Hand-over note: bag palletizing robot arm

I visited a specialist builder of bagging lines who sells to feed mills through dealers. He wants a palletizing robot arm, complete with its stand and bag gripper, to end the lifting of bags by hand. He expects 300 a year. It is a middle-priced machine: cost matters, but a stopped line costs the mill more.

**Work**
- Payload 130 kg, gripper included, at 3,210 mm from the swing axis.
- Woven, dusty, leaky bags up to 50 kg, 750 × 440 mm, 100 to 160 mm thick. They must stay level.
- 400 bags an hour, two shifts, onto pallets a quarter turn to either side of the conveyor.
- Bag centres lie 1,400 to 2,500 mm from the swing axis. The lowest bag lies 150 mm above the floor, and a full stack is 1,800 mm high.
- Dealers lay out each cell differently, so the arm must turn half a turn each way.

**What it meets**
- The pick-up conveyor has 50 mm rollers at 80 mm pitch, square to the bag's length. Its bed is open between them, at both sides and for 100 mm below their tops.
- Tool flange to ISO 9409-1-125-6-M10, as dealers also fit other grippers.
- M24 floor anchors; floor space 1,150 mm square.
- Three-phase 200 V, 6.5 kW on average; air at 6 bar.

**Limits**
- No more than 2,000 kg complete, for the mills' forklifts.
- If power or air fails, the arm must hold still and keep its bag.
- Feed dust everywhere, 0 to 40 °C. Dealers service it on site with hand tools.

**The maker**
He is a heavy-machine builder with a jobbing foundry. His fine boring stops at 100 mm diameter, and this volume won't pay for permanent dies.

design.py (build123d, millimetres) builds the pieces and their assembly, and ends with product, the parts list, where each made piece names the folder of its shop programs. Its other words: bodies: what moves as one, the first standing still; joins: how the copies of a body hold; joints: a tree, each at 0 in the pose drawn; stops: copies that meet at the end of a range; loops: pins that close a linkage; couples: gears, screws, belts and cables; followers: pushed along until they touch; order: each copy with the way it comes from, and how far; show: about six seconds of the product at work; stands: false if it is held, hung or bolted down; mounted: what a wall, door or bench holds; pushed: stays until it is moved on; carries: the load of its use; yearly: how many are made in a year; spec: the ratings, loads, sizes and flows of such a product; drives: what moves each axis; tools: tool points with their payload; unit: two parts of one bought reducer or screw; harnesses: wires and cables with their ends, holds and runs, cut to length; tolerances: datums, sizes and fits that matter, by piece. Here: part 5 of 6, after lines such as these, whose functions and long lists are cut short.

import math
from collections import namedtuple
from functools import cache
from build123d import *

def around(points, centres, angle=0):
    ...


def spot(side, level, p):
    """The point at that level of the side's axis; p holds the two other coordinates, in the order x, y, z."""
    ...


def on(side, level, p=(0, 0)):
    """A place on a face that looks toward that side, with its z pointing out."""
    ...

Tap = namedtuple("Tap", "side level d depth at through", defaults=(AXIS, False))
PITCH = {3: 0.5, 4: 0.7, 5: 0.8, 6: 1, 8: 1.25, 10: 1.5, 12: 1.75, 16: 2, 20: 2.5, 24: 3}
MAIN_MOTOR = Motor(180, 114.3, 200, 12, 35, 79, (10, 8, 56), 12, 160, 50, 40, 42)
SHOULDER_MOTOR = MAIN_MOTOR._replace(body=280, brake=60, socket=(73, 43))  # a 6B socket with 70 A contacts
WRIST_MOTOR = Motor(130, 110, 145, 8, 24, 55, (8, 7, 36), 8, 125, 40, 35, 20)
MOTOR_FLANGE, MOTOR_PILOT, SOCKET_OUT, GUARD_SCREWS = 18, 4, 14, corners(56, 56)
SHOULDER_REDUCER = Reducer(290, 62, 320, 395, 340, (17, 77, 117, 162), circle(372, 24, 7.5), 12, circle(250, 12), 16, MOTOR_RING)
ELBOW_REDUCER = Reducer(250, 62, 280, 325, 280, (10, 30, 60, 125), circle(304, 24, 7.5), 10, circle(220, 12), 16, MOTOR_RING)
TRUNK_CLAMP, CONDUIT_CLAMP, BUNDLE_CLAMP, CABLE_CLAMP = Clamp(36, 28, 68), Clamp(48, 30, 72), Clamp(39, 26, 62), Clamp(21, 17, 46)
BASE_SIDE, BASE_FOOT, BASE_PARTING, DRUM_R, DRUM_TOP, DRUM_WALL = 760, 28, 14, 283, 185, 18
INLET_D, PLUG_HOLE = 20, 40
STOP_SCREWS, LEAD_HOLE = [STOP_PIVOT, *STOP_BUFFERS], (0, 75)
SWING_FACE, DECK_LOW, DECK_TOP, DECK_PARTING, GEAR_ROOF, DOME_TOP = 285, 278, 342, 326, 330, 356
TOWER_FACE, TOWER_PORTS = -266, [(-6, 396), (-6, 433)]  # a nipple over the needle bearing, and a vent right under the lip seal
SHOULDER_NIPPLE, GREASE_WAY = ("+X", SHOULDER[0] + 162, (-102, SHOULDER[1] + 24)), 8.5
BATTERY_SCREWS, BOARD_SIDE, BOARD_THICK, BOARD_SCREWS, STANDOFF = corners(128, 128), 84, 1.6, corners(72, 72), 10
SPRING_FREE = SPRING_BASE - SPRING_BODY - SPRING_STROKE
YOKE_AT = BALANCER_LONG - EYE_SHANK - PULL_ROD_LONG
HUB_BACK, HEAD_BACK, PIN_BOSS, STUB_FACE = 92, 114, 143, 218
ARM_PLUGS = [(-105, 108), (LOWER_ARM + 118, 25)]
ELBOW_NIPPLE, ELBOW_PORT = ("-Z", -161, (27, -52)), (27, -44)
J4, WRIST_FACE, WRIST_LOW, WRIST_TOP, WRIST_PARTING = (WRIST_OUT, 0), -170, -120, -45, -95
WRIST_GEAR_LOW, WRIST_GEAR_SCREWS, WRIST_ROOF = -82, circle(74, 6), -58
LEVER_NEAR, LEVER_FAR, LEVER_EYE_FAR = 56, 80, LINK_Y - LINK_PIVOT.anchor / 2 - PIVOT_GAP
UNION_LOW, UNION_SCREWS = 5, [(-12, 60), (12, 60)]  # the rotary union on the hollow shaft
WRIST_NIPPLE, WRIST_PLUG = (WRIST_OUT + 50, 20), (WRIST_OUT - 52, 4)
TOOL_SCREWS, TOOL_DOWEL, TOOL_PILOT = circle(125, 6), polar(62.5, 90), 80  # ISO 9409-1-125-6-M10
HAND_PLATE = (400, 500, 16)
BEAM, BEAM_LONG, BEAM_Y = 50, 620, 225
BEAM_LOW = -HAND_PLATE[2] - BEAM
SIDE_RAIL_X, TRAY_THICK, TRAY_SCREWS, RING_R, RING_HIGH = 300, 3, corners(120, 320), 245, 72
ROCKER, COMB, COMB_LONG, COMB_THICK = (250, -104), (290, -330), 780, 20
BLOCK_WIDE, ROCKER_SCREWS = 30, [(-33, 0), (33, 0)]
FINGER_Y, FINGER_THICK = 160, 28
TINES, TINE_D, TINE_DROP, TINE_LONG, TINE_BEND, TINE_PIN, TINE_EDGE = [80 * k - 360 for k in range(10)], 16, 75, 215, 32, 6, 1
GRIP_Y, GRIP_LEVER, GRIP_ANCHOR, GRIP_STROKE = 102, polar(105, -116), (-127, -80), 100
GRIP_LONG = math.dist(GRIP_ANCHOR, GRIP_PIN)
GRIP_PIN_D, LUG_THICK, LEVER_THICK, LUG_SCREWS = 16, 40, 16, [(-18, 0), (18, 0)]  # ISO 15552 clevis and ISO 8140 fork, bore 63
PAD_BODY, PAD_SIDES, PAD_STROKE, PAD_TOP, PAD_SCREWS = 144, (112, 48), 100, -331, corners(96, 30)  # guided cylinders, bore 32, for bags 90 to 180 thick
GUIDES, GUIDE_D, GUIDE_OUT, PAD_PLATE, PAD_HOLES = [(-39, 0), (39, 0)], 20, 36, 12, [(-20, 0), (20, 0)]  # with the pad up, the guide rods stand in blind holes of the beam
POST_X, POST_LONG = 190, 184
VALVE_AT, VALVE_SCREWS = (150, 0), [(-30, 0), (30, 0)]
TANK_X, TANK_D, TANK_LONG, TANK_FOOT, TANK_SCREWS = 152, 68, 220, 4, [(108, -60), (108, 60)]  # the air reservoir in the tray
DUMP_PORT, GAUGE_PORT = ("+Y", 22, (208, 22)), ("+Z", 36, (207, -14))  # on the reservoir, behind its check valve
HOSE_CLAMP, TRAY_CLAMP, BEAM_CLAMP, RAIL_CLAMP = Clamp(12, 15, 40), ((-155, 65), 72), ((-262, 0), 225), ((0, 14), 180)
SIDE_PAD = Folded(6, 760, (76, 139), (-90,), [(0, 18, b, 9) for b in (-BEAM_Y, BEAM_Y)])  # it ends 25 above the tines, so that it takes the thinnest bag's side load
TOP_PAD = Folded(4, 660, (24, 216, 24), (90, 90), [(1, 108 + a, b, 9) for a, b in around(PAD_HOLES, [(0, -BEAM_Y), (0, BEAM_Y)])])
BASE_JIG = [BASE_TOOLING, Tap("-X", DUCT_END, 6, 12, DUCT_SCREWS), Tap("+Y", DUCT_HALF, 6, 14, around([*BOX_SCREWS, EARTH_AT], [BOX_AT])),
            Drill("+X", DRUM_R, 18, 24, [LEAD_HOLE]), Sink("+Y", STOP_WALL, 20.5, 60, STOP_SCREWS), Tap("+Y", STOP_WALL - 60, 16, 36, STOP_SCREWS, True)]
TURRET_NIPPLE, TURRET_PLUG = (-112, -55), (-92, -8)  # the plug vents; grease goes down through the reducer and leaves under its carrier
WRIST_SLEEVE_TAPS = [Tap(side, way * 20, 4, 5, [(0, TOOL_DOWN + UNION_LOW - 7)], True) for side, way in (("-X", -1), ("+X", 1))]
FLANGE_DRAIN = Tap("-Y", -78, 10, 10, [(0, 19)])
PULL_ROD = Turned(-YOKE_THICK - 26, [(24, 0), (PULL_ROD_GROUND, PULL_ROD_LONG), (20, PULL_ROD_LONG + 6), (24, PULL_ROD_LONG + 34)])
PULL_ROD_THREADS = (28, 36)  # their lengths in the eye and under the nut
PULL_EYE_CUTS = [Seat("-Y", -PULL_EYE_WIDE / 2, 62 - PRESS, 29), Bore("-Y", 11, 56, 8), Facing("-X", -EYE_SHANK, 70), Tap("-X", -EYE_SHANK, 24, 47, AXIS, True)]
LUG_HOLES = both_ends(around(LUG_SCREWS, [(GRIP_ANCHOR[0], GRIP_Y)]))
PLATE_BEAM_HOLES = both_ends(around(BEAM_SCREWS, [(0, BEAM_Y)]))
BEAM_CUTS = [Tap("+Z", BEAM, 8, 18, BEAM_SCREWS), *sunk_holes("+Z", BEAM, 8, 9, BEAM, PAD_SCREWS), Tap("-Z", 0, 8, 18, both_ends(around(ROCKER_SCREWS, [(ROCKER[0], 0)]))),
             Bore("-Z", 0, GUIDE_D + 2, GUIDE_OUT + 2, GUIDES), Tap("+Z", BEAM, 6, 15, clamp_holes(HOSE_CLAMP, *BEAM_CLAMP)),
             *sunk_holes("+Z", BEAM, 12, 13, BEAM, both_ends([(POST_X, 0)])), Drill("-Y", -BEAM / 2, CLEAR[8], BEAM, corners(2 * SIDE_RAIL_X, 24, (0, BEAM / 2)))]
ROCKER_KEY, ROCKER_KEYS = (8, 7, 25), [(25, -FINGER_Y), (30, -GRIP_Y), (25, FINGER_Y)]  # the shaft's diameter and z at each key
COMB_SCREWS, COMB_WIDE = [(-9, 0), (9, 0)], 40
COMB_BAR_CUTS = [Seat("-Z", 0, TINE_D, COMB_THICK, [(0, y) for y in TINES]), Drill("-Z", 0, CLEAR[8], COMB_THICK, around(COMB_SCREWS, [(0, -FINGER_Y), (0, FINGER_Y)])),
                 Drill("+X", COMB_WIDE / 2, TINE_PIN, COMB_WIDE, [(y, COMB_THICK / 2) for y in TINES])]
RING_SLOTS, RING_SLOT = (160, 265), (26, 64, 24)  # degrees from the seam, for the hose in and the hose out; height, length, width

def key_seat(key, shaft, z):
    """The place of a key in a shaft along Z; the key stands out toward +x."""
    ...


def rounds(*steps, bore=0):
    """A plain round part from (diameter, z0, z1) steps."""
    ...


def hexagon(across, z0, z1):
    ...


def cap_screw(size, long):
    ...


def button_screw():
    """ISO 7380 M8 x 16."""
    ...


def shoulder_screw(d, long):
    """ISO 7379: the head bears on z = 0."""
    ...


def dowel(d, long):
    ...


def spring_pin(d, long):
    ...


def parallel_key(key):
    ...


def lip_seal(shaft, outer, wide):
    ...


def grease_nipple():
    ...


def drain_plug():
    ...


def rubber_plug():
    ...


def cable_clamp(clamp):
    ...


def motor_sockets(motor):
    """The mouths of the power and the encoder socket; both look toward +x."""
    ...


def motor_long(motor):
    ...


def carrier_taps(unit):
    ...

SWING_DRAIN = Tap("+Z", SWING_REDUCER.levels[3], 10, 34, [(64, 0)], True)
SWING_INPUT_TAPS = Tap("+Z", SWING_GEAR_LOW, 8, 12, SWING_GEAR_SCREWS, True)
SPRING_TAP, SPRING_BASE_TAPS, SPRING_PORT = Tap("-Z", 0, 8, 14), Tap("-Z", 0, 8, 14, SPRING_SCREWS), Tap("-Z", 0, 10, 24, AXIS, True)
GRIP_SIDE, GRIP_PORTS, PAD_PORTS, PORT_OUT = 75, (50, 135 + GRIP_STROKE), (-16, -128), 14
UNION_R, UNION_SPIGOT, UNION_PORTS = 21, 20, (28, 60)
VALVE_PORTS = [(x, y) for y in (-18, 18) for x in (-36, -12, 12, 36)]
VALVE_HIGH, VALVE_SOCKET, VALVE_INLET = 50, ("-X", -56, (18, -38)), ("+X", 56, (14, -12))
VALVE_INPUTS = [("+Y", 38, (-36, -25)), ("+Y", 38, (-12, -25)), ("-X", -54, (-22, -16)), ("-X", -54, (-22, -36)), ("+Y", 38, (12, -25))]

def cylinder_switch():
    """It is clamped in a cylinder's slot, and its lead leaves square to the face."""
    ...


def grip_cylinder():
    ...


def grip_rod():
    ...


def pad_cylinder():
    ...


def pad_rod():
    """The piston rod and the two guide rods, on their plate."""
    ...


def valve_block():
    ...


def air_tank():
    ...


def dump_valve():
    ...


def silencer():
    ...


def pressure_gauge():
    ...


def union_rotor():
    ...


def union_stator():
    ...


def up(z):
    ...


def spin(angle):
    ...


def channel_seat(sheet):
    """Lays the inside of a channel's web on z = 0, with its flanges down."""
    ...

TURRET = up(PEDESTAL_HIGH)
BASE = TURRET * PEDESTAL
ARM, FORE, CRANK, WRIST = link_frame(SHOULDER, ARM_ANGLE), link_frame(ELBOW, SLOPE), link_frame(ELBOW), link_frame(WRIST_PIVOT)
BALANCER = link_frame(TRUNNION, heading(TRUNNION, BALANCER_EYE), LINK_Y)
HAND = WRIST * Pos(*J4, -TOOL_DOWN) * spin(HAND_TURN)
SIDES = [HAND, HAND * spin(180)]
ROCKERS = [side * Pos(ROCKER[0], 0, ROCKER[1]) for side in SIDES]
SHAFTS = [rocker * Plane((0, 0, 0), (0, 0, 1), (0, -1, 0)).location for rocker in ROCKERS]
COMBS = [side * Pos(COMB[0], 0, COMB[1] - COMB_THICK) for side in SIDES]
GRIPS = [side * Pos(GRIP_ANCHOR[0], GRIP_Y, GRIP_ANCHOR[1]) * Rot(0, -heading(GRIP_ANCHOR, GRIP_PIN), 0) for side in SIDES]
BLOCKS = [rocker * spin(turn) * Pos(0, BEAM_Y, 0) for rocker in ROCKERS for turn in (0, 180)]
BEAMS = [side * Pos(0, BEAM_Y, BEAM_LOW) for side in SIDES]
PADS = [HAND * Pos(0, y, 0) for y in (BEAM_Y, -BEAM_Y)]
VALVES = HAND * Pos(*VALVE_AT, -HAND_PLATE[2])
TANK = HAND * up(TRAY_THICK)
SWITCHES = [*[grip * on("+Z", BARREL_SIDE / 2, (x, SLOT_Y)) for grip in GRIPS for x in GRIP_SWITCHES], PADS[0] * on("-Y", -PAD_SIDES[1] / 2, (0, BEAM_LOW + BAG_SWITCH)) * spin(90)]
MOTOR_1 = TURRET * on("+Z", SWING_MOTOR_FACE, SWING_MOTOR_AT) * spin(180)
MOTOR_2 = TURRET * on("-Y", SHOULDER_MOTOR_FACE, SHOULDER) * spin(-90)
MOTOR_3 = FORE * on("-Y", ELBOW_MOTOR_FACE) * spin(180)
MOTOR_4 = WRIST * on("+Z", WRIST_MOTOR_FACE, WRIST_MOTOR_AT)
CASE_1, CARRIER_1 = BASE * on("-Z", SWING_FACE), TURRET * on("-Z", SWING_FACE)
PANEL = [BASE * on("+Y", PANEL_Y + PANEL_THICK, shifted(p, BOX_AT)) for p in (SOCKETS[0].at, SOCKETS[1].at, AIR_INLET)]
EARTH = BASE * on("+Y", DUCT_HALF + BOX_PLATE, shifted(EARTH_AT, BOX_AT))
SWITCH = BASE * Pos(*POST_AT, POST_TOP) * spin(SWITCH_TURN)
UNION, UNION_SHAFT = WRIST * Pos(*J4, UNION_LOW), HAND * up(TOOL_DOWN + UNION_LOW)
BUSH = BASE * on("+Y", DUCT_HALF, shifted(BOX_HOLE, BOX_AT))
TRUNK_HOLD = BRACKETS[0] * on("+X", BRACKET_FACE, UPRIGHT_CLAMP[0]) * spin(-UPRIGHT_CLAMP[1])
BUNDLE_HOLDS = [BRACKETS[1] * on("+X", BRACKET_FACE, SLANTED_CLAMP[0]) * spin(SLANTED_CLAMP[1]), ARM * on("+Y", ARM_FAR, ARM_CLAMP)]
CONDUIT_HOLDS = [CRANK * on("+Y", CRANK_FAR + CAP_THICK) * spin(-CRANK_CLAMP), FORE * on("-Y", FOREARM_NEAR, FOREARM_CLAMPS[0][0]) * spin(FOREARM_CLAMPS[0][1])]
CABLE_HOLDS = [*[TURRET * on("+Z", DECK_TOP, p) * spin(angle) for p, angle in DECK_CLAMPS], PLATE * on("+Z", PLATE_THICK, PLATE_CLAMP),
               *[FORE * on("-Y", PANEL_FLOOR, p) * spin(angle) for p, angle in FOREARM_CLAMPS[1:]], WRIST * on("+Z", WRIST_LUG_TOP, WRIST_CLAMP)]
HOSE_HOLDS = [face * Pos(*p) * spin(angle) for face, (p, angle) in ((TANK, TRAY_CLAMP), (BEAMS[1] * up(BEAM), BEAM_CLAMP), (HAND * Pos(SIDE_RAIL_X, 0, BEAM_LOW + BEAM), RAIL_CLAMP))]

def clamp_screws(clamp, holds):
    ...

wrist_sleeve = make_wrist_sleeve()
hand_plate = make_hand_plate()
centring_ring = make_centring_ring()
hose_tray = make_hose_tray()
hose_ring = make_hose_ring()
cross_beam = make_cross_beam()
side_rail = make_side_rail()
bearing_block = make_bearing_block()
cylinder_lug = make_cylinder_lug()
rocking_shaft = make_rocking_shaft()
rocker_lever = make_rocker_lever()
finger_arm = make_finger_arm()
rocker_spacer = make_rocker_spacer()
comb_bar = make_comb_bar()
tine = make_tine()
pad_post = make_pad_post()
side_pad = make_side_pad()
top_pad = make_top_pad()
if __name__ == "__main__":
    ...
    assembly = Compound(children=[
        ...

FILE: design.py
        WRIST * on("-Z", WRIST_ROOF + 8, J4) * lip_seal(40, 55, 7),  # Sleeve seal-1
        HAND * wrist_sleeve,  # Wrist sleeve-1
        UNION_SHAFT * union_rotor(),  # Rotary union rotor-1
        UNION * union_stator(),  # Rotary union stator-1
        *[HAND * on(tap.side, tap.level, tap.at[0]) * (rounds((4, -4, 0)) - hexagon(2, -1.5, 0)) for tap in WRIST_SLEEVE_TAPS],  # Union set screw
        *[UNION * on("+Y", LEVER_FAR, p) * cap_screw(6, 30) for p in UNION_SCREWS],  # Union screw
        TURRET * Pos(*TURRET_NIPPLE, DOME_TOP) * grease_nipple(),  # Grease nipple-1
        TURRET * Pos(*TURRET_PLUG, DOME_TOP) * drain_plug(),  # Drain plug-1
        TURRET * on(*SHOULDER_NIPPLE) * grease_nipple(),  # Grease nipple-2
        FORE * on(*ELBOW_NIPPLE) * grease_nipple(),  # Grease nipple-3
        *[ARM * on("+Y", y, p) * drain_plug() for y, p in zip((HUB_BACK, HEAD_BACK), ARM_PLUGS)],  # Drain plug
        WRIST * Pos(*WRIST_NIPPLE, WRIST_TOP) * grease_nipple(),  # Grease nipple-4
        WRIST * Pos(*WRIST_PLUG, WRIST_TOP) * drain_plug(),  # Drain plug-4
        CARRIER_1 * on(SWING_DRAIN.side, SWING_DRAIN.level, *SWING_DRAIN.at) * drain_plug(),  # Drain plug-5
        HAND * on(FLANGE_DRAIN.side, FLANGE_DRAIN.level, *FLANGE_DRAIN.at) * drain_plug(),  # Drain plug-6
        TURRET * on("-Y", TOWER_FACE, TOWER_PORTS[0]) * grease_nipple(),  # Grease nipple-5
        TURRET * on("-Y", TOWER_FACE, TOWER_PORTS[1]) * drain_plug(),  # Drain plug-7
        *[place * cable_clamp(TRUNK_CLAMP) for place in [TRUNK_HOLD]],  # Trunk clamp
        *[place * cap_screw(6, 20) for place in clamp_screws(TRUNK_CLAMP, [TRUNK_HOLD])],  # Clamp screw
        *[place * cable_clamp(BUNDLE_CLAMP) for place in BUNDLE_HOLDS[:1]],  # Bundle clamp
        *[place * cap_screw(6, 20) for place in clamp_screws(BUNDLE_CLAMP, BUNDLE_HOLDS[:1])],  # Clamp screw
        *[place * cable_clamp(BUNDLE_CLAMP) for place in BUNDLE_HOLDS[1:]],  # Bundle clamp
        *[place * cap_screw(6, 20) for place in clamp_screws(BUNDLE_CLAMP, BUNDLE_HOLDS[1:])],  # Clamp screw
        *[place * cable_clamp(CONDUIT_CLAMP) for place in CONDUIT_HOLDS[:1]],  # Conduit clamp
        *[place * cap_screw(6, 20) for place in clamp_screws(CONDUIT_CLAMP, CONDUIT_HOLDS[:1])],  # Clamp screw
        *[place * cable_clamp(CONDUIT_CLAMP) for place in CONDUIT_HOLDS[1:]],  # Conduit clamp
        *[place * cap_screw(6, 20) for place in clamp_screws(CONDUIT_CLAMP, CONDUIT_HOLDS[1:])],  # Clamp screw
        *[place * cable_clamp(CABLE_CLAMP) for place in CABLE_HOLDS[:2]],  # Cable clamp
        *[place * cap_screw(6, 20) for place in clamp_screws(CABLE_CLAMP, CABLE_HOLDS[:2])],  # Clamp screw
        *[place * cable_clamp(CABLE_CLAMP) for place in CABLE_HOLDS[2:5]],  # Cable clamp
        *[place * cap_screw(6, 20) for place in clamp_screws(CABLE_CLAMP, CABLE_HOLDS[2:5])],  # Clamp screw
        *[place * cable_clamp(CABLE_CLAMP) for place in CABLE_HOLDS[5:]],  # Cable clamp
        *[place * cap_screw(6, 20) for place in clamp_screws(CABLE_CLAMP, CABLE_HOLDS[5:])],  # Clamp screw
        HAND * up(-HAND_PLATE[2]) * hand_plate,  # Hand plate-1
        HAND * centring_ring,  # Centring ring-1
        HAND * Pos(*TOOL_DOWEL, -10) * dowel(10, 20),  # Tool dowel-1
        *[HAND * on("-Z", -HAND_PLATE[2], p) * cap_screw(10, 35) for p in TOOL_SCREWS],  # Tool bolt
        HAND * hose_tray,  # Hose tray-1
        HAND * up(TRAY_THICK) * spin(45) * hose_ring,  # Hose ring-1
        *[HAND * Pos(*p, TRAY_THICK) * cap_screw(6, 12) for p in TRAY_SCREWS],  # Cover screw
        TANK * air_tank(),  # Air reservoir-1
        TANK * on(*DUMP_PORT) * dump_valve(),  # Dump valve-1
        TANK * on(*DUMP_PORT) * up(33) * silencer(),  # Silencer-1
        TANK * on(*GAUGE_PORT) * pressure_gauge(),  # Pressure gauge-1
        *[HAND * Pos(*p, TRAY_THICK + TANK_FOOT) * cap_screw(6, 16) for p in TANK_SCREWS],  # Plate screw
        *[place * cable_clamp(HOSE_CLAMP) for place in HOSE_HOLDS],  # Hose clamp
        *[place * cap_screw(6, 25) for place in clamp_screws(HOSE_CLAMP, HOSE_HOLDS)],  # Hose clamp screw
        *[place * cross_beam for place in BEAMS],  # Cross beam
        *[HAND * Pos(*p) * cap_screw(8, 30) for p in PLATE_BEAM_HOLES],  # Beam screw
        *[side * Pos(SIDE_RAIL_X, 0, BEAM_LOW) * side_rail for side in SIDES],  # Side rail
        *[place * on("+Y", BEAM / 2, p) * cap_screw(8, 65) for place in BEAMS for p in BEAM_CUTS[-1].at],  # Rail screw
        *[place * bearing_block for place in BLOCKS],  # Bearing block
        *[place * on("-Z", -27, p) * cap_screw(8, 80) for place in BLOCKS for p in ROCKER_SCREWS],  # Bearing block screw
        *[place * on("+Y", BLOCK_WIDE / 2) * rubber_plug() for place in BLOCKS],  # Bearing plug
        *[place * on("+Y", -13) * rounds((47, 0, 12), bore=32.1) for place in BLOCKS],  # Rocker bearing outer ring
        *[side * Pos(GRIP_ANCHOR[0], GRIP_Y, GRIP_ANCHOR[1]) * cylinder_lug for side in SIDES],  # Cylinder lug
        *[HAND * Pos(*p, -9) * cap_screw(8, 20) for p in LUG_HOLES],  # Lug screw
        *[place * on("+Y", 35) * shoulder_screw(GRIP_PIN_D, 70) for place in GRIPS],  # Cylinder pin
        *[place * on("+Y", 35) * on("-Z", -70) * (hexagon(18, 0, 10.8) + rounds((16.5, 10.8, 14.4)) - rounds((12, 0, 15))) for place in GRIPS],  # Cylinder pin nut
        GRIPS[0] * grip_cylinder(),  # Grip cylinder-1
        GRIPS[0] * grip_rod(),  # Grip cylinder rod-1
        SHAFTS[0] * rocking_shaft,  # Rocking shaft-1
        *[SHAFTS[0] * key_seat(ROCKER_KEY, d, z) * parallel_key(ROCKER_KEY) for d, z in ROCKER_KEYS],  # Rocker key
        ROCKERS[0] * Pos(0, GRIP_Y, 0) * rocker_lever,  # Rocker lever-1
        ROCKERS[0] * Pos(0, GRIP_Y, 28) * (rounds((6, -10, 0)) - hexagon(3, -3, 0)),  # Lever set screw-1
        GRIPS[0] * on("+Y", 19, (GRIP_LONG, 0)) * shoulder_screw(GRIP_PIN_D, 35),  # Fork pin-1
        GRIPS[0] * on("+Y", 19, (GRIP_LONG, 0)) * on("-Z", -35) * (hexagon(18, 0, 10.8) + rounds((16.5, 10.8, 14.4)) - rounds((12, 0, 15))),  # Cylinder pin nut-3
        GRIPS[0] * on("+Y", 16, (GRIP_LONG, 0)) * rounds((30, 0, 3), bore=17),  # Fork pin washer-1
        *[ROCKERS[0] * Pos(0, y, 0) * finger_arm for y in (FINGER_Y, -FINGER_Y)],  # Finger arm
        *[place * on("-Y", -13) * rocker_spacer for place in BLOCKS[:2]],  # Rocker spacer
        *[place * on("+Y", -13) * rounds((32, 0, 12), bore=25) for place in BLOCKS[:2]],  # Rocker bearing inner ring
        COMBS[0] * comb_bar,  # Comb bar-1
        *[COMBS[0] * on("-Z", 0, p) * cap_screw(8, 35) for p in around(COMB_SCREWS, [(0, -FINGER_Y), (0, FINGER_Y)])],  # Comb screw
        *[COMBS[0] * Pos(0, y, COMB_THICK) * tine for y in TINES],  # Tine
        *[COMBS[0] * on("-X", COMB_WIDE / 2, p) * spring_pin(TINE_PIN, COMB_WIDE) for p in COMB_BAR_CUTS[-1].at],  # Tine pin
        GRIPS[1] * grip_cylinder(),  # Grip cylinder-2
        GRIPS[1] * grip_rod(),  # Grip cylinder rod-2
        SHAFTS[1] * rocking_shaft,  # Rocking shaft-2
        *[SHAFTS[1] * key_seat(ROCKER_KEY, d, z) * parallel_key(ROCKER_KEY) for d, z in ROCKER_KEYS],  # Rocker key
        ROCKERS[1] * Pos(0, GRIP_Y, 0) * rocker_lever,  # Rocker lever-2
        ROCKERS[1] * Pos(0, GRIP_Y, 28) * (rounds((6, -10, 0)) - hexagon(3, -3, 0)),  # Lever set screw-2
        GRIPS[1] * on("+Y", 19, (GRIP_LONG, 0)) * shoulder_screw(GRIP_PIN_D, 35),  # Fork pin-2
        GRIPS[1] * on("+Y", 19, (GRIP_LONG, 0)) * on("-Z", -35) * (hexagon(18, 0, 10.8) + rounds((16.5, 10.8, 14.4)) - rounds((12, 0, 15))),  # Cylinder pin nut-4
        GRIPS[1] * on("+Y", 16, (GRIP_LONG, 0)) * rounds((30, 0, 3), bore=17),  # Fork pin washer-2
        *[ROCKERS[1] * Pos(0, y, 0) * finger_arm for y in (FINGER_Y, -FINGER_Y)],  # Finger arm
        *[place * on("-Y", -13) * rocker_spacer for place in BLOCKS[2:]],  # Rocker spacer
        *[place * on("+Y", -13) * rounds((32, 0, 12), bore=25) for place in BLOCKS[2:]],  # Rocker bearing inner ring
        COMBS[1] * comb_bar,  # Comb bar-2
        *[COMBS[1] * on("-Z", 0, p) * cap_screw(8, 35) for p in around(COMB_SCREWS, [(0, -FINGER_Y), (0, FINGER_Y)])],  # Comb screw
        *[COMBS[1] * Pos(0, y, COMB_THICK) * tine for y in TINES],  # Tine
        *[COMBS[1] * on("-X", COMB_WIDE / 2, p) * spring_pin(TINE_PIN, COMB_WIDE) for p in COMB_BAR_CUTS[-1].at],  # Tine pin
        *[place * Pos(x, 0, 0) * pad_post for place in BEAMS for x in (-POST_X, POST_X)],  # Pad post
        *[place * Pos(x, 0, BEAM - 13) * cap_screw(12, 65) for place in BEAMS for x in (-POST_X, POST_X)],  # Post screw
        *[side * Pos(POST_X - 18, 0, BEAM_LOW - POST_LONG - SIDE_PAD.thick) * side_pad for side in SIDES],  # Side pad
        *[place * on("-Z", -POST_LONG - SIDE_PAD.thick, (x, 0)) * cap_screw(8, 20) for place in BEAMS for x in (-POST_X, POST_X)],  # Side pad screw
        *[place * up(BEAM_LOW) * pad_cylinder() for place in PADS],  # Pad cylinder
        *[place * up(PAD_TOP) * pad_rod() for place in PADS],  # Pad cylinder rod
        *[place * Pos(*p, BEAM - 9) * cap_screw(8, 55) for place in BEAMS for p in PAD_SCREWS],  # Cylinder screw
        HAND * on("-Z", PAD_TOP) * channel_seat(TOP_PAD) * top_pad,  # Top pad-1
        *[place * on("-Z", PAD_TOP - TOP_PAD.thick, p) * button_screw() for place in PADS for p in PAD_HOLES],  # Top pad screw
        *[place * cylinder_switch() for place in SWITCHES],  # Cylinder switch
        VALVES * valve_block(),  # Valve block-1
        *[VALVES * on("-Z", -VALVE_HIGH, p) * cap_screw(6, 60) for p in VALVE_SCREWS],  # Valve screw
    ])


# ---------------------------------------------------------------- the product
IRON, CAST_ALU, ALU, SHEET_ALU = "ductile iron", "aluminium A356", "aluminium 6061-T6", "aluminium 5052-H32"
MILD, S355, SHEET, C45 = "mild steel S235", "structural steel S355", "steel DC01", "steel C45"
ALLOY, GEAR_STEEL, BEARING_STEEL = "alloy steel 42CrMo4", "case-hardening steel 16MnCr5", "bearing steel 100Cr6"
CREAM, GREY, BLACK, BLACKENED, ANODISED, URETHANE = "#eadfc0 paint", "#c4c2bf paint", "#26282a paint", "blackened steel", "anodised aluminium", "#bdb264 plastic"

SWING_RATIO, SHOULDER_RATIO, ELBOW_RATIO, WRIST_RATIO = 37.34, 183, 159, 32.54
SWING_UNIT = "hollow two-stage cycloidal reducer RV-500C, 37.34:1, 4900 N m rated, 12250 N m peak, main bearings for 34300 N m"
SHOULDER_UNIT = "two-stage cycloidal reducer RV-700N, 183:1, 7000 N m rated, 17500 N m peak, main bearings for 15000 N m"
ELBOW_UNIT = "two-stage cycloidal reducer RV-500N, 159:1, 4900 N m rated, 12250 N m peak, main bearings for 11000 N m"
WRIST_UNIT = "hollow two-stage cycloidal reducer RV-50C, 32.54:1, 490 N m rated, 1225 N m peak, main bearings for 1760 N m"
MAIN_SERVO = "AC servo motor 200 V 4.5 kW, 28.6 N m, 3500 rpm at most, flange 180, with 24 V brake 44 N m, thermistor and absolute encoder"
SHOULDER_SERVO = "AC servo motor 200 V 7.5 kW, 48 N m, 3500 rpm at most, flange 180, with 24 V brake 85 N m, thermistor and absolute encoder"
WRIST_SERVO = "AC servo motor 200 V 2 kW, 9.5 N m, 4000 rpm at most, flange 130, with 24 V brake 14 N m, thermistor and absolute encoder"
GAS_SPRING = "nitrogen counterbalance gas spring for robot duty, 75 x 200 stroke, 15 kN, with rod wiper and charging port"
LINED_BEARING = "spherical plain bearing GE40 UK-2RS, 40 x 62 x 28, PTFE fabric liner, sealed, maintenance-free, C 277 kN"
GRIP_CYLINDER = "ISO 15552 air cylinder 63 x 100 with magnet piston, adjustable end cushions, rear clevis and rod fork, 1870 N at 6 bar"
ROTARY_UNION = "rotary union with slip ring, one air way for 12 mm hose, 10 bar, twelve rings 24 V 2 A, with a lead on its rotor"
PAD_CYLINDER = "guided air cylinder 32 x 100 with magnet piston and two 20 guide rods in plain bearings, 483 N at 6 bar, 150 N of side load"


def made(folder, material, finish, **more):
    return {"folder": folder, "material": material, "finish": finish, **more}


def bought(name, material, finish, grams, **more):
    return {"bought": name, "material": material, "finish": finish, "grams": grams, **more}


def screw(size, long, finish=BLACKENED):
    return {"bought": f"ISO4762 M{size}x{long}", "finish": finish}


def thread(d, z0, z1, pitch=None, male=True):
    return {"male": male, "d": d, "pitch": pitch or PITCH[d], "from": [0, 0, z0], "to": [0, 0, z1]}


def tapped(tap):
    end = tap.level - int(tap.side[0] + "1") * tap.depth
    return [{"male": False, "d": tap.d, "pitch": PITCH[tap.d], "from": spot(tap.side, tap.level, p), "to": spot(tap.side, end, p)} for p in tap.at]


def pipe_port(port, size):
    return {"male": False, "d": size[0], "pitch": size[1], "from": point(on(*port)), "to": point(on(*port), 0, 0, -11)}


def pin_thread(kit, pin):
    end = pin[0].outside[-1][1]
    return [thread(kit.bore, end, end - kit.nut_wide - 4, kit.pitch)]


def shaft_thread(motor):
    return tapped(Tap("-Z", -motor.shaft_long, motor.end_bolt, 2 * motor.end_bolt + 2))


def copies(name, first, last):
    return [f"{name}-{k}" for k in range(first, last + 1)]


def point(frame, *p):
    return list((frame * Pos(*p)).position) if p else list(frame.position)


def way(frame, *v):
    return [b - a for a, b in zip(point(frame), point(frame, *v))]


def hinge(name, parent, child, frame, axis, **more):
    return {"name": name, "type": "hinge", "on": parent, "moves": child, "at": point(frame), "axis": axis, **more}


def slide(name, parent, child, frame, axis, **more):
    return {**hinge(name, parent, child, frame, axis, **more), "type": "slide"}


def joined(names, others, how):
    """Each copy to its fellow among the others, or to the only one."""
    return [[name, others[k * len(others) // len(names)], how] for k, name in enumerate(names)]


def put(names, side=None, travel=0):
    return {"put": names, "from": side, "travel": travel} if side else {"put": names}


def group(name, side, travel, *steps):
    return [{"group": name, "steps": list(steps)}, put(["@" + name], side, travel)]


def bearing(name, k):
    return [f"{name} bearing outer ring-{k}", f"{name} bearing inner ring-{k}"]


def bearings_in(name, first, seal, side):
    """A bearing goes into the eye, where its seal keeps it."""
    return [put(bearing(name, first), side, 70), put([f"{name} seal-{seal}"], side, 30)]


def eye_in(name, first, seal, side):
    """Both cups are pressed in on the bench, with the eye on an anvil. Taper roller bearings come apart, so the second cone can follow the pin by hand."""
    return [put([f"{name} bearing outer ring-{first + 1}"], [-v for v in side], 70), *bearings_in(name, first, seal, side)]


def reducer_in(name, case, travel, carrier_ring, *steps, own=()):
    """A reducer gets its O-rings on the bench, and goes into its seat."""
    unit = [f"{name} reducer case-1", f"{name} reducer carrier-1", *copies(f"{name} main bearing", 1, 2), *own]
    inward, outward = way(case, 0, 0, 1), way(case, 0, 0, -1)
    return group(f"{name.lower()} reducer", outward, travel, put(unit), put([f"{name} case O-ring-1"], inward, 90), put(carrier_ring, outward, 10), *steps)


def motor_in(name, rotor, ring, key, pinion, end_bolt, bolts):
    """The seal goes in; the motor gets its key and pinion on the bench, and is bolted on."""
    out, shaft = way(rotor, 0, 0, 1), way(rotor, 0, 0, -1)
    unit = [f"{name} motor {part}-1" for part in ("stator", "rotor", "brake", "encoder")]
    return [put([f"{name} input seal-1"], out, 50),
            *group(f"{name.lower()} motor", out, 260, put(unit), put(ring, shaft, 90), put(key, way(rotor, 1, 0, 0), 20), put([pinion], shaft, 100), put(end_bolt, shaft, 170)), put(bolts, out, 60)]


def fingers_in(k):
    """One rocking shaft with its lever, arms and bearings, and its cylinder."""
    rocker, a, b = ROCKERS[k - 1], 2 * k - 1, 2 * k
    ends = ((a, way(rocker, 0, 1, 0)), (b, way(rocker, 0, -1, 0)))
    return [*group(f"fingers {k}", DOWN, 150, put([f"Rocking shaft-{k}"]), put(copies("Rocker key", 3 * k - 1, 3 * k - 1), UP, 20), put([f"Rocker lever-{k}"], ends[0][1], 160),
                   put([f"Lever set screw-{k}"], UP, 20), put([f"Rocker key-{3 * k - 2}", f"Rocker key-{3 * k}"], UP, 20),
                   *[put(names, side, 100) for n, side in ends for names in ([f"Finger arm-{n}"], [f"Rocker spacer-{n}"], bearing("Rocker", n), [f"Bearing block-{n}"], [f"Bearing plug-{n}"])]),
            put(copies("Bearing block screw", 4 * k - 3, 4 * k), DOWN, 95),
            *group(f"cylinder {k}", DOWN, 350, put([f"Grip cylinder-{k}", f"Grip cylinder rod-{k}"]), put(copies("Cylinder switch", a, b), way(GRIPS[k - 1], 0, 0, 1), 20)),
            put([f"Fork pin washer-{k}"], DOWN, 350), *[{"put": [f"{pin} pin-{k}"], "path": [way(rocker, 0, long, 0), [0, 0, -350]]} for pin, long in (("Cylinder", 92), ("Fork", 70))],
            {"put": [f"Cylinder pin nut-{k}", f"Cylinder pin nut-{k + 2}"], "path": [way(rocker, 0, -20, 0), [0, 0, -350]]}]

def comb_in(k):
    return [*group(f"comb {k}", DOWN, 120, put([f"Comb bar-{k}"]), put(copies("Tine", 10 * k - 9, 10 * k), DOWN, 30), put(copies("Tine pin", 10 * k - 9, 10 * k), way(COMBS[k - 1], 1, 0, 0), 50)),
            put(copies("Comb screw", 4 * k - 3, 4 * k), DOWN, 130)]


UP, DOWN, NEAR, FAR, FRONT = [0, 0, 1], [0, 0, -1], [0, -1, 0], [0, 1, 0], [1, 0, 0]
BASE_REAR, BASE_Y = way(BASE, -1, 0, 0), way(BASE, 0, 1, 0)
PULL, PUSH = way(BALANCER, 1, 0, 0), way(BALANCER, -1, 0, 0)
SPRING_IN = YOKE_AT - SPRING_FREE
PEDESTAL_KG, GRIPPER_KG = 535, 70

# The controller's cabinet is left out; its two cables and the air line plug into the base's panel.
# It holds the breaker, the fuses of each rail and the motors' overload trips; its stop circuit, with the fence's gate switches, cuts the four drives and drops the brakes.
# Rails: 3 x 200 V from each servo stage, at the motors' ratings (J1 and J3 32 A rms and 80 A peak, J2 54 A and 135 A, J4 14 A and 35 A);
#        24 V 4 A for the brakes, one output each;
#        5 V 0.6 A for the encoders; 24 V 0.5 A for valves and switches; air at 6 bar;
#        3.6 V from the battery board, which keeps each encoder's turn count.
# Power socket: J2 on the four 70 A contacts; J1, J3 and J4 on the 40 A contacts 1 to 4, 5 to 8 and 9 to 12.
# Its earth contact, here pin 13, goes to the base's own earth screw; each motor has its own earth core.
# Signal socket: encoder k, which also reports its motor's temperature, on pins 6k-5 to 6k; the cell's cores are crimped in with the last two, where the controller watches them.
# Brake k: pins 23+2k and 24+2k. Valve coils, pressure switch and cylinder switches: pins 33 to 44, through the rotary union. Zone switch: pins 45 to 47.
# The motors' cores are single and fine-stranded, so that the swing can twist them, and lie in closed sleeve or conduit all the way.
# All else that runs with them is in screened cables, one to a plug, whose screens are earthed at the signal socket's frame.
# The hand valve on the reservoir lets off its air and, back through the valves, the cylinders'; the gauge shows that it is gone.
def hold(name, frame, clamp):
    return {"by": name, "at": point(frame, 0, 0, clamp.high), "along": way(frame, 1, 0, 0)}


def end(name, by, frame, **more):
    return {"on": name, "by": by, "at": point(frame), "out": way(frame, 0, 0, 1), **more}


def points(frame, *places):
    return [point(frame, *p) for p in places]


def covered(cover, *via):
    return {"via": list(via), "cover": cover}


def cable(kind, source, target, first, nets, prefix, pin=1):
    """Its cores go from the source's pins, from first on, to the target's, from pin on; nets: (name, colour, amps)."""
    cores = [[prefix + net, str(first + k), str(pin + k), colour, amps] for k, (net, colour, amps) in enumerate(nets)]
    return {"kind": kind, "from": source, "to": target, "cores": cores}


def motor_ends(k, name, frame, motor, plug, contacts=()):
    power, encoder = (frame * on("+X", x, (y, z)) for x, y, z in motor_sockets(motor))
    return {f"m{k}": end(f"{name} motor brake-1", plug, power, **dict(contacts)), f"e{k}": end(f"{name} motor encoder-1", "M12 8", encoder)}


def motor_wires(k, source, first, square_mm, amps):
    nets = [("U", "brown", amps), ("V", "black", amps), ("W", "grey", amps), ("PE", "green-yellow", 0)]
    return [[f"J{k}_{net}", f"{source}.{first + n}", f"m{k}.{n + 1}", f"{square_mm} mm2 PTFE flex {colour}", load] for n, (net, colour, load) in enumerate(nets)]


def switch_lead(k, long, *led):
    nets = [("24V", "brown", 0.02), ("0V", "blue", 0.02), (SWITCH_NETS[k], "black", 0.01)]
    return {"name": f"Switch lead {k + 1}", "after": "Tool bolt-1",
            "ends": {"valves": end("Valve block-1", "M8 3", VALVES * on(*VALVE_INPUTS[k]), keyed="numbered sleeves", after="Valve screw-1"), "switch": end(f"Cylinder switch-{k + 1}", "lead", SWITCHES[k] * up(6))},
            "runs": [["valves", long, *points(HAND, *led), "switch"]], "cables": [cable("3x0.14 robot cable", "valves", "switch", 1, nets, "TOOL_")]}


def air_hose(k, cylinder, port, long, *led, then=(), **more):
    return {"name": f"Gripper hose {k + 1}", "after": "@gripper", "ends": {"valve": end("Valve block-1", "fitting", VALVES * on("-Z", -VALVE_HIGH - 10, VALVE_PORTS[k])), "port": end(cylinder, "fitting", port)},
            "runs": [["valve", long, *points(HAND, *led), *then, "port"]], "cables": [{"kind": "black PU hose 6x4", "d": 6, "from": "valve", "to": "port"}], **more}


LARGE_CONTACTS = {"amps": 70, "mm2": 25}
SERVOS = [("Swing", MOTOR_1, MAIN_MOTOR, "M40 6"), ("Shoulder", MOTOR_2, SHOULDER_MOTOR, "heavy-duty 6", {**LARGE_CONTACTS, "row": way(MOTOR_2, 0, 1, 0)}),
          ("Elbow", MOTOR_3, MAIN_MOTOR, "M40 6"), ("Wrist", MOTOR_4, WRIST_MOTOR, "M17 6")]
COLOURS = ["brown", "blue", "white", "green", "pink", "yellow", "black", "grey", "red", "violet", "orange", "white-blue"]
SWITCH_NETS = ["RIGHT_SHUT", "RIGHT_OPEN", "LEFT_SHUT", "LEFT_OPEN", "NO_BAG"]
TOOL_NETS = [(net, colour, 0.2) for net, colour in zip(["24V", "0V", "OPEN", "CLOSE", "PAD_UP", "PAD_DOWN", "PRESSURE", *SWITCH_NETS], COLOURS)]
TOOL_CABLE = "12x0.14 screened robot cable"
ENCODER_NETS = [("5V", "red", 0.15), ("0V", "black", 0.15), ("DATA+", "green", 0.02), ("DATA-", "yellow", 0.02), ("BAT+", "pink", 0.01), ("BAT-", "grey", 0.01)]
BRAKE_NETS = [("BRAKE+", "red", 1), ("BRAKE-", "blue", 1)]
BATTERY_CORES = [[f"J{k + 1}_BAT{pole}", str(2 * k + n + 1), str(6 * k + n + 5), COLOURS[2 * k + n], 0.01] for k in range(4) for n, pole in enumerate("+-")]
TANK_PORTS = [HAND * on(side, way * (TANK_LONG / 2 + 10), (TANK_X, TRAY_THICK + RING_SLOT[0])) for side, way in (("+Y", 1), ("-Y", -1))]
GRIP_INLETS = [[grip * on("-Y", -GRIP_SIDE / 2 - PORT_OUT, (x, 0)) for x in GRIP_PORTS] for grip in GRIPS]
PAD_INLETS = [[pad * on("+X", PAD_SIDES[0] / 2 + PORT_OUT, (0, BEAM_LOW + z)) for z in PAD_PORTS] for pad in PADS]
HARNESSES = [
    {"name": "Arm", "after": "Clamp screw-21",
     "ends": {"power": end("Power socket-1", "heavy-duty 13", PANEL[0] * on("-Z", -18, (18, 0)), drawn="Power socket-1", amps=40, mm2=10, fitted_in_place=True),
              "shoulder": end("Power socket-1", "heavy-duty 4", PANEL[0] * on("-Z", -18, (-32, 0)), drawn="Power socket-1", fitted_in_place=True, **LARGE_CONTACTS),
              "signal": end("Signal socket-1", "heavy-duty 72", PANEL[1] * on("-Z", -18), drawn="Signal socket-1", fitted_in_place=True),
              "air": end("Air inlet-1", "fitting", PANEL[2] * on("-Z", -20)),
              "zone": end("Zone switch-1", "M8 3", SWITCH * on("+Y", 48, (6, 12))),
              "earth": end("Earth screw-1", "ring M6", EARTH * on("-Y", 0, (0, 1.6)), row=way(EARTH, 0, 0, 1), after="Earth screw-1"),
              **{name: end("Rotary union stator-1", by, UNION * on("+X", UNION_R + 8, (0, z))) for name, by, z in zip(("union", "union air"), ("M12 12", "fitting"), UNION_PORTS)},
              "battery": {"board": "Battery board-1", "ref": "J1", "fitted_in_place": True},
              **{key: value for k, servo in enumerate(SERVOS) for key, value in motor_ends(k + 1, *servo).items()}},
     "holds": {"bush": {"by": "Strain relief bush-1", "at": point(BUSH, 0, 0, 4), "along": way(BUSH, 0, 0, -1)}, "trunk": hold("Trunk clamp-1", TRUNK_HOLD, TRUNK_CLAMP),
               "lead": {"by": "Lead grommet-1", "at": point(BASE, DRUM_R - 5, *LEAD_HOLE), "along": way(BASE, 1, 0, 0)},
               **{f"b{k + 1}": hold(f"Bundle clamp-{k + 1}", place, BUNDLE_CLAMP) for k, place in enumerate(BUNDLE_HOLDS)},
               **{f"c{k + 1}": hold(f"Conduit clamp-{k + 1}", place, CONDUIT_CLAMP) for k, place in enumerate(CONDUIT_HOLDS)},
               **{f"k{k + 1}": hold(f"Cable clamp-{k + 1}", place, CABLE_CLAMP) for k, place in enumerate(CABLE_HOLDS)}},
     "runs": [covered("ties", "power", 225, "bush"), covered("ties", "shoulder", 235, "bush"), covered("ties", "signal", 280, "bush"), ["air", 262, "bush"],
              ["power", 480, *points(EARTH, (0, -32, 40), (-10, -10, 120)), "earth"],
              ["bush", 690, *points(BASE, (-300, 95, 80), (-150, 110, 70), (50, 120, 65)), "lead", 215, *points(BASE, (360, 30, 135)), "zone"],
              covered("sleeve", "bush", 1190, *points(BASE, (-300, 30, 75), (-200, 0, 50), (-70, 0, 40), (0, 0, 120), (0, 0, 370), (-5, 0, 520), (-100, -30, 610), (-180, -57, 530)), "trunk"),
              covered("sleeve", "trunk", 575, *points(TURRET, (-225, -135, 390), (-320, -205, 500), (-290, -185, 625)), "m1"),
              covered("sleeve", "trunk", 520, *points(TURRET, (-205, -115, 415), (-245, -150, 500), (-215, -150, 680)), "e1"),
              covered("sleeve", "trunk", 238, *points(TURRET, (-195, -110, 385)), "k1", 350, *points(TURRET, (-95, -295, 360), (20, -305, 360)), "k2"),
              covered("sleeve", "k2", 340, *points(TURRET, (230, -350, 360), (295, -435, 410)), "m2"), covered("sleeve", "k2", 400, *points(TURRET, (215, -350, 365), (295, -480, 440)), "e2"),
              covered("sleeve", "k1", 555, *points(TURRET, (-85, -280, 374), (40, -288, 378), (130, -235, 398), (190, -222, 398)), "battery"),
              covered("conduit 29", "trunk", 660, *points(TURRET, (-170, 0, 390), (-120, 80, 390), (-20, 170, 388), (90, 210, 376), (165, 246, 407)), "b1",
                      925, *points(ARM, (250, 270, -10)), "b2", 740, *points(ARM, (1000, 330, -50)), "c1"),
              covered("conduit 36", "c1", 1150, *points(CRANK, (125, 350, 185), (235, 250, 300), (270, 110, 345), (110, -20, 330), (10, -130, 230), (120, -160, 100)), "c2"),
              covered("sleeve", "c2", 1040, *points(FORE, (345, -130, -20), (270, -150, -130), (0, -180, -140), (-240, -230, -135), (-275, -255, -50)), "m3"),
              covered("sleeve", "c2", 860, *points(FORE, (325, -145, 0), (250, -170, -100), (0, -210, -115), (-170, -280, -100), (-185, -300, -30)), "e3"),
              covered("sleeve", "c2", 410, *points(FORE, (380, -112, 10), (480, -110, 60)), "k3", 332, "k4", 358, "k5", 505, *points(WRIST, (0, -170, -10)), "k6"),
              covered("sleeve", "k6", 445, *points(WRIST, (400, -180, -30), (460, -120, 70)), "m4"), covered("sleeve", "k6", 445, *points(WRIST, (380, -195, 0), (430, -130, 130)), "e4"),
              covered("sleeve", "k6", 425, *points(WRIST, (370, -165, -45), (410, -60, 0)), "union"), ["k6", 415, *points(WRIST, (350, -170, -30), (385, -70, 35)), "union air"]],
     "wires": [["PE", "power.13", "earth.1", "10 mm2 green-yellow"], *motor_wires(1, "power", 1, 10, 32), *motor_wires(2, "shoulder", 1, 25, 54),
               *motor_wires(3, "power", 5, 10, 32), *motor_wires(4, "power", 9, 2.5, 14)],
     "cables": [*[cable("6x0.2 screened robot cable", "signal", f"e{k}", 6 * k - 5, ENCODER_NETS, f"J{k}_") for k in range(1, 5)],
                *[cable("2x0.5 screened robot cable", "signal", f"m{k}", 23 + 2 * k, BRAKE_NETS, f"J{k}_", 5) for k in range(1, 5)],
                {"kind": "8x0.14 screened robot cable", "from": "battery", "to": "signal", "cores": BATTERY_CORES}, cable(TOOL_CABLE, "signal", "union", 33, TOOL_NETS, "TOOL_"),
                cable("3x0.25 screened cable", "signal", "zone", 45, [("24V", "brown", 0.1), ("0V", "blue", 0.1), ("OUT", "black", 0.1)], "ZONE_"),
                {"kind": "black PU hose 12x8", "d": 12, "from": "air", "to": "union air"}]},
    {"name": "Gripper supply", "after": "Tool bolt-1",
     "ends": {**{name: end("Rotary union rotor-1", by, UNION_SHAFT * on("-Z", -UNION_SPIGOT, (x, 0))) for name, by, x in (("union", "lead", 10), ("union air", "fitting", -4))},
              "valves": end("Valve block-1", "M12 12", VALVES * on(*VALVE_SOCKET), fitted_in_place=True), "air": end("Air reservoir-1", "fitting", TANK_PORTS[0])},
     "holds": {"tray": hold("Hose clamp-1", HOSE_HOLDS[0], HOSE_CLAMP), **{name: {"at": point(HAND, 0, 0, z), "along": DOWN} for name, z in (("upper", 125), ("lower", 35))}},
     "runs": [["union", 62, "upper"], ["union air", 61, "upper"], covered("ties", "upper", 91, "lower"), ["lower", 125, "valves"],
              ["lower", 690, *points(HAND, (-50, -8, -42), (-200, -25, -45), (-270, -50, -25), (-285, -105, 15), (-222, -104, 29), (-185, -30, 20)), "tray",
               420, *points(HAND, (-90, 160, 18), (10, 205, 20), (115, 192, 27)), "air"]],
     "cables": [cable(TOOL_CABLE, "union", "valves", 1, TOOL_NETS, "TOOL_"), {"kind": "black PU hose 12x8", "d": 12, "from": "union air", "to": "air"}]},
    {"name": "Valve supply", "after": "@gripper",
     "ends": {"tank": end("Air reservoir-1", "fitting", TANK_PORTS[1]), "valves": end("Valve block-1", "fitting", VALVES * on(*VALVE_INLET))},
     "holds": {"beam": hold("Hose clamp-2", HOSE_HOLDS[1], HOSE_CLAMP), "rail": hold("Hose clamp-3", HOSE_HOLDS[2], HOSE_CLAMP)},
     "runs": [["tank", 230, *points(HAND, (156, -187, 29), (180, -238, 24), (222, -248, 8)), "beam", 345, *points(HAND, (335, -135, 30), (372, -45, 25), (350, 3, 5)), "rail", 102, "valves"]],
     "cables": [{"kind": "blue PU hose 12x8", "d": 12, "from": "tank", "to": "valves"}]},
    air_hose(0, "Grip cylinder-2", GRIP_INLETS[1][0], 185, (105, -5, -135), (72, 5, -115)), air_hose(1, "Grip cylinder-2", GRIP_INLETS[1][1], 335, (80, -15, -165), (-55, 0, -158)),
    air_hose(2, "Pad cylinder-2", PAD_INLETS[1][0], 305, (165, -90, -135), (130, -200, -100)), air_hose(3, "Pad cylinder-2", PAD_INLETS[1][1], 330, (180, -90, -170), (130, -200, -190)),
    air_hose(4, "Grip cylinder-1", GRIP_INLETS[0][0], 280, (70, 10, -140), (-40, 5, -90)), air_hose(5, "Grip cylinder-1", GRIP_INLETS[0][1], 145, (125, 5, -150)),
    air_hose(6, "Pad cylinder-1", PAD_INLETS[0][0], 300, (160, 55, -125), (145, 150, -115), (115, 215, -88)),
    air_hose(7, "Pad cylinder-1", PAD_INLETS[0][1], 260, (186, 45, -115), (186, 105, -100), (188, 175, -85), then=["post", 155, point(HAND, 150, 215, -188)],
             holds={"post": {"tie": "Pad post-2", "at": point(HAND, POST_X - 5, BEAM_Y - 18, -135), "along": way(HAND, -0.3, 0.1, -0.95)}}),
    switch_lead(0, 185, (85, 100, -36), (5, 90, -36)), switch_lead(1, 140, (128, 105, -52), (88, 100, -68)), switch_lead(2, 115, (38, -35, -32), (18, -68, -40)),
    switch_lead(3, 210, (0, -40, -56), (-70, -70, -58)), switch_lead(4, 315, (135, 145, -50), (50, 165, -130), (5, 168, -180)),
]


product = {
    "name": "Four-axis bag palletizing robot arm",
    "yearly": 300,
    "pieces": {
        "Pedestal foot": made("pedestal_foot", MILD, GREY),
        "Pedestal leg": made("pedestal_leg", MILD, GREY),
        "Pedestal rail": made("pedestal_rail", MILD, GREY),
        "Pedestal top": made("pedestal_top", MILD, GREY),
        "Base dowel": {"bought": "ISO2338 12x40"},
        "Base": made("base", IRON, CREAM, threads=tapped(BASE_JIG[-1])),
        "Base bolt": screw(20, 55),
        "Lifting eye": bought("lifting eye bolt DIN 580 M16", "steel", "zinc steel", 280, threads=[thread(16, 0, -27)]),
        "Base cover": made("base_cover", MILD, "dark grey paint"),
        "Cover screw": screw(6, 12),
        "Box foot": made("box_foot", MILD, CREAM),
        "Connector box": made("connector_box", MILD, CREAM),
        "Box flange": made("box_flange", MILD, CREAM),
        "Plate screw": screw(6, 16),
        "Earth washer": bought("serrated contact washer for M6, 12 x 1.6", "steel", "zinc steel", 1),
        "Earth screw": screw(6, 16, "zinc steel"),
        "Strain relief bush": bought("split strain relief bush for a 50 hole, bore 36", "rubber", "black rubber", 38),
        "Connector panel": made("connector_panel", MILD, CREAM),
        "Panel screw": screw(5, 10),
        "Power socket": bought("heavy-duty modular bulkhead socket 24B, 400 V: two modules of two 70 A crimp contacts, four of three 40 A crimp contacts, and earth", "aluminium", "grey paint", 380),
        "Signal socket": bought("heavy-duty bulkhead socket 16B, 72 crimp contacts, 250 V 10 A", "aluminium", "grey paint", 250),
        "Socket screw": screw(4, 8),
        "Air inlet": bought("bulkhead push-in union for 12 mm hose, M20", "brass", "nickel", 75, threads=[thread(INLET_D, 0, -20, 1)]),
        "Air inlet nut": bought("panel nut M20 x 1", "brass", "nickel", 6, threads=[thread(INLET_D, 0, 4, 1, False)]),
        "Zone switch": bought("inductive block switch 24 V DC, range 15 mm, with M8 socket", "PBT", "black plastic", 180),
        "Switch screw": screw(6, 30),
        "Lead grommet": bought("split rubber cable grommet for an 18 hole, bore 6", "rubber", "black rubber", 6),
        "Stop pin": bought("shoulder screw ISO 7379, 20 x 60, M16, 12.9", "steel", BLACKENED, 255, threads=[thread(16, -60, -82)]),
        "Stop ring": bought("urethane buffer sleeve 20 x 40 x 30", "TPU", URETHANE, 34),
        "Swing stop": made("swing_stop", ALLOY, BLACKENED),
        "Swing reducer case": bought(SWING_UNIT, "steel", CREAM, 56000),
        "Swing main bearing": bought(SWING_UNIT, BEARING_STEEL, "ground steel", 2300),
        "Swing reducer carrier": bought(SWING_UNIT, "steel", "steel", 62000, threads=tapped(SWING_DRAIN)),
        "Swing reducer input": bought(SWING_UNIT, "steel", "steel", 3000, threads=tapped(SWING_INPUT_TAPS)),
        "Swing case bolt": screw(12, 60, CREAM),
        "Swing carrier bolt": screw(16, 160),
        "Reducer dowel": bought("hardened diamond locating pin 12 x 40, shank m6, head e6", BEARING_STEEL, "ground steel", 31),
        "Swing motor stator": bought(MAIN_SERVO, "steel", BLACK, 13000),
        "Swing motor brake": bought(MAIN_SERVO, "steel", BLACK, 4000),
        "Swing motor encoder": bought(MAIN_SERVO, "aluminium", BLACK, 700, threads=tapped(Tap("+Z", motor_long(MAIN_MOTOR), 5, 10, GUARD_SCREWS))),
        "Swing motor rotor": bought(MAIN_SERVO, "steel", "steel", 6300, threads=shaft_thread(MAIN_MOTOR)),
        "Swing case O-ring": bought("O-ring 465 x 2, nbr 70", "rubber NBR", "black rubber", 5.8),
        "Swing carrier O-ring": bought("O-ring 310 x 2, nbr 70", "rubber NBR", "black rubber", 3.9),
        "Flange O-ring": bought("O-ring 118 x 2, nbr 70", "rubber NBR", "black rubber", 1.5),
        "Motor bolt": screw(12, 35),
        "Motor key": bought("parallel key DIN6885 A 10 x 8 x 56", "steel", "steel", 34),
        "Pinion bolt, thread lock": screw(12, 40),
        "Swing input seal": bought("rotary shaft seal 80 x 100 x 10, type A, fkm", "rubber FKM", "black rubber", 50),
        "Swing gear": made("swing_gear", GEAR_STEEL, "ground steel"),
        "Gear screw, thread lock": screw(8, 20),
        "Gear bearing outer ring": bought("deep groove ball bearing 6824, 120 x 150 x 16", BEARING_STEEL, "ground steel", 330),
        "Gear bearing inner ring": bought("deep groove ball bearing 6824, 120 x 150 x 16", BEARING_STEEL, "ground steel", 220),
        "Swing pinion": made("swing_pinion", GEAR_STEEL, "ground steel"),
        "Pinion bearing": bought("needle roller bearing NK 75/25, 75 x 92 x 25", BEARING_STEEL, "ground steel", 315),
        "Turret": made("turret", IRON, CREAM),
        "Swing sleeve": made("swing_sleeve", MILD, BLACKENED),
        "Sleeve O-ring": bought("O-ring 95 x 3, nbr 70", "rubber NBR", "black rubber", 2.7),
        "Sleeve guard": bought("push-in cable protection bush for a 90 bore", "TPU", "black plastic", 70),
        "Swing dog": made("swing_dog", MILD, BLACK),
        "Dog bolt": screw(12, 80),
        "Dog dowel": bought("hardened dowel pin ISO 8734, 16 m6 x 80", BEARING_STEEL, "ground steel", 126),
        "Link bracket": made("link_bracket", IRON, CREAM),
        "Bracket dowel": {"bought": "ISO2338 8x28"},
        "Bracket spring pin": bought("slotted spring pin ISO 8752, 8 x 28", "steel", BLACKENED, 7),
        "Bracket bolt": screw(12, 40),
        "Board standoff": bought("hexagon standoff M3 x 10, male and female", "brass", "brass", 2, threads=[thread(3, 0, -6), thread(3, STANDOFF, 3, male=False)]),
        "Battery board": made("battery_board", "FR4", "green"),
        "Board screw": screw(3, 6),
        "Battery grommet": bought("rubber cable grommet for a 28 hole, bore 7", "rubber", "black rubber", 12),
        "Battery cover": made("battery_cover", SHEET, BLACK),
        "Harness bracket": made("harness_bracket", MILD, BLACK),
        "Bracket screw": screw(8, 20),
        "Shoulder reducer case": bought(SHOULDER_UNIT, "steel", CREAM, 33000),
        "Shoulder main bearing": bought(SHOULDER_UNIT, BEARING_STEEL, "ground steel", 1600),
        "Shoulder reducer carrier": bought(SHOULDER_UNIT, "steel", "steel", 62000, threads=tapped(carrier_taps(SHOULDER_REDUCER))),
        "Shoulder reducer input": bought(SHOULDER_UNIT, "steel", "steel", 2200),
        "Shoulder case bolt": screw(12, 60),
        "Shoulder carrier bolt": screw(16, 55),
        "Shoulder motor stator": bought(SHOULDER_SERVO, "steel", BLACK, 24000),
        "Shoulder motor brake": bought(SHOULDER_SERVO, "steel", BLACK, 5500),
        "Shoulder motor encoder": bought(SHOULDER_SERVO, "aluminium", BLACK, 700, threads=tapped(Tap("+Z", motor_long(SHOULDER_MOTOR), 5, 10, GUARD_SCREWS))),
        "Shoulder motor rotor": bought(SHOULDER_SERVO, "steel", "steel", 11800, threads=shaft_thread(SHOULDER_MOTOR)),
        "Shoulder case O-ring": bought("O-ring 345 x 2, nbr 70", "rubber NBR", "black rubber", 4.3),
        "Shoulder input seal": bought("rotary shaft seal 60 x 80 x 8, type A, fkm", "rubber FKM", "black rubber", 40),
        "Lower arm": made("lower_arm", IRON, CREAM),
        "Arm cover": made("arm_cover", SHEET, "grey paint"),
        "Window plug": bought("oval blind grommet for a 116 x 78 hole", "rubber EPDM", "grey rubber", 35),
        "Stop block": made("stop_block", C45, BLACKENED),
        "Block bolt": screw(10, 60),
        "Stop dowel": bought("hardened dowel pin ISO 8734, 16 m6 x 40", BEARING_STEEL, "ground steel", 63),
        "Index plate": made("index_plate", MILD, BLACK),
        "Index screw": screw(6, 16, "zinc steel"),
        "Buffer": bought("urethane buffer 40 x 23 with M8 stud", "TPU", URETHANE, 50, threads=[thread(8, 0, -10)]),
        "Balancer housing": made("balancer_housing", CAST_ALU, CREAM),
        "Balancer cover": made("balancer_cover", MILD, "dark grey paint"),
        "Hole plug": bought("ribbed rubber plug for a 40 hole", "rubber NBR", "black rubber", 18),
        "Trunnion bearing outer ring": bought(LINED_BEARING, BEARING_STEEL, "ground steel", 160),
        "Trunnion bearing inner ring": bought(LINED_BEARING, BEARING_STEEL, "chrome", 150),
        "Trunnion": made("trunnion", ALLOY, BLACKENED),
        "Pin screw": screw(8, 20),
        "Spring plate": made("spring_plate", ALU, CREAM),
        "Spring plate screw": screw(8, 45),
        "Rod bush": bought("wrapped PTFE-lined bush 30 x 34 x 25", "bronze", "bronze", 38),
        "Gas spring tube": bought(GAS_SPRING, "steel", BLACK, 4600, threads=tapped(SPRING_BASE_TAPS) + tapped(SPRING_PORT)),
        "Gas spring rod": bought(GAS_SPRING, "steel", "chrome", 2100, threads=tapped(SPRING_TAP)),
        "Spring screw": screw(8, 35),
        "Charging valve": bought("nitrogen charging valve with gauge, 250 bar, M10", "steel", "zinc steel", 55, threads=[thread(10, 0, -8)]),
        "Yoke": made("yoke", S355, BLACKENED),
        "Yoke screw": screw(8, 50),
        "Pull rod": made("pull_rod", ALLOY, "chrome", threads=[thread(24, PULL_ROD.start, PULL_ROD.start + PULL_ROD_THREADS[1]), thread(24, PULL_ROD.outside[-2][1], PULL_ROD.outside[-1][1])]),
        "Pull rod nut, thread lock": {"bought": "ISO4032 M24"},
        "Pull eye": made("pull_eye", S355, BLACKENED, threads=tapped(PULL_EYE_CUTS[-1])),
        "Eye bearing outer ring": bought(LINED_BEARING, BEARING_STEEL, "ground steel", 160),
        "Eye bearing inner ring": bought(LINED_BEARING, BEARING_STEEL, "chrome", 150),
        "Eye spacer": made("eye_spacer", C45, BLACKENED),
        "Eye pin": made("eye_pin", ALLOY, BLACKENED),
        "Eye pin screw, thread lock": screw(10, 100),
        "Elbow reducer case": bought(ELBOW_UNIT, "steel", CREAM, 16000),
        "Elbow main bearing": bought(ELBOW_UNIT, BEARING_STEEL, "ground steel", 1400),
        "Elbow reducer carrier": bought(ELBOW_UNIT, "steel", "steel", 36500, threads=tapped(carrier_taps(ELBOW_REDUCER))),
        "Elbow reducer input": bought(ELBOW_UNIT, "steel", "steel", 1700),
        "Elbow case bolt": screw(10, 50),
        "Elbow carrier bolt": screw(16, 45),
        "Elbow washer": bought("hardened washer EN 14399-6 for M16, 17 x 30 x 4", "steel", "zinc steel", 15),
        "Elbow motor stator": bought(MAIN_SERVO, "steel", BLACK, 13000),
        "Elbow motor brake": bought(MAIN_SERVO, "steel", BLACK, 4000),
        "Elbow motor encoder": bought(MAIN_SERVO, "aluminium", BLACK, 700, threads=tapped(Tap("+Z", motor_long(MAIN_MOTOR), 5, 10, GUARD_SCREWS))),
        "Elbow motor rotor": bought(MAIN_SERVO, "steel", "steel", 6300, threads=shaft_thread(MAIN_MOTOR)),
        "Elbow case O-ring": bought("O-ring 285 x 2, nbr 70", "rubber NBR", "black rubber", 3.6),
        "Elbow input seal": bought("rotary shaft seal 60 x 80 x 8, type A, fkm", "rubber FKM", "black rubber", 40),
        "Forearm": made("forearm", CAST_ALU, CREAM),
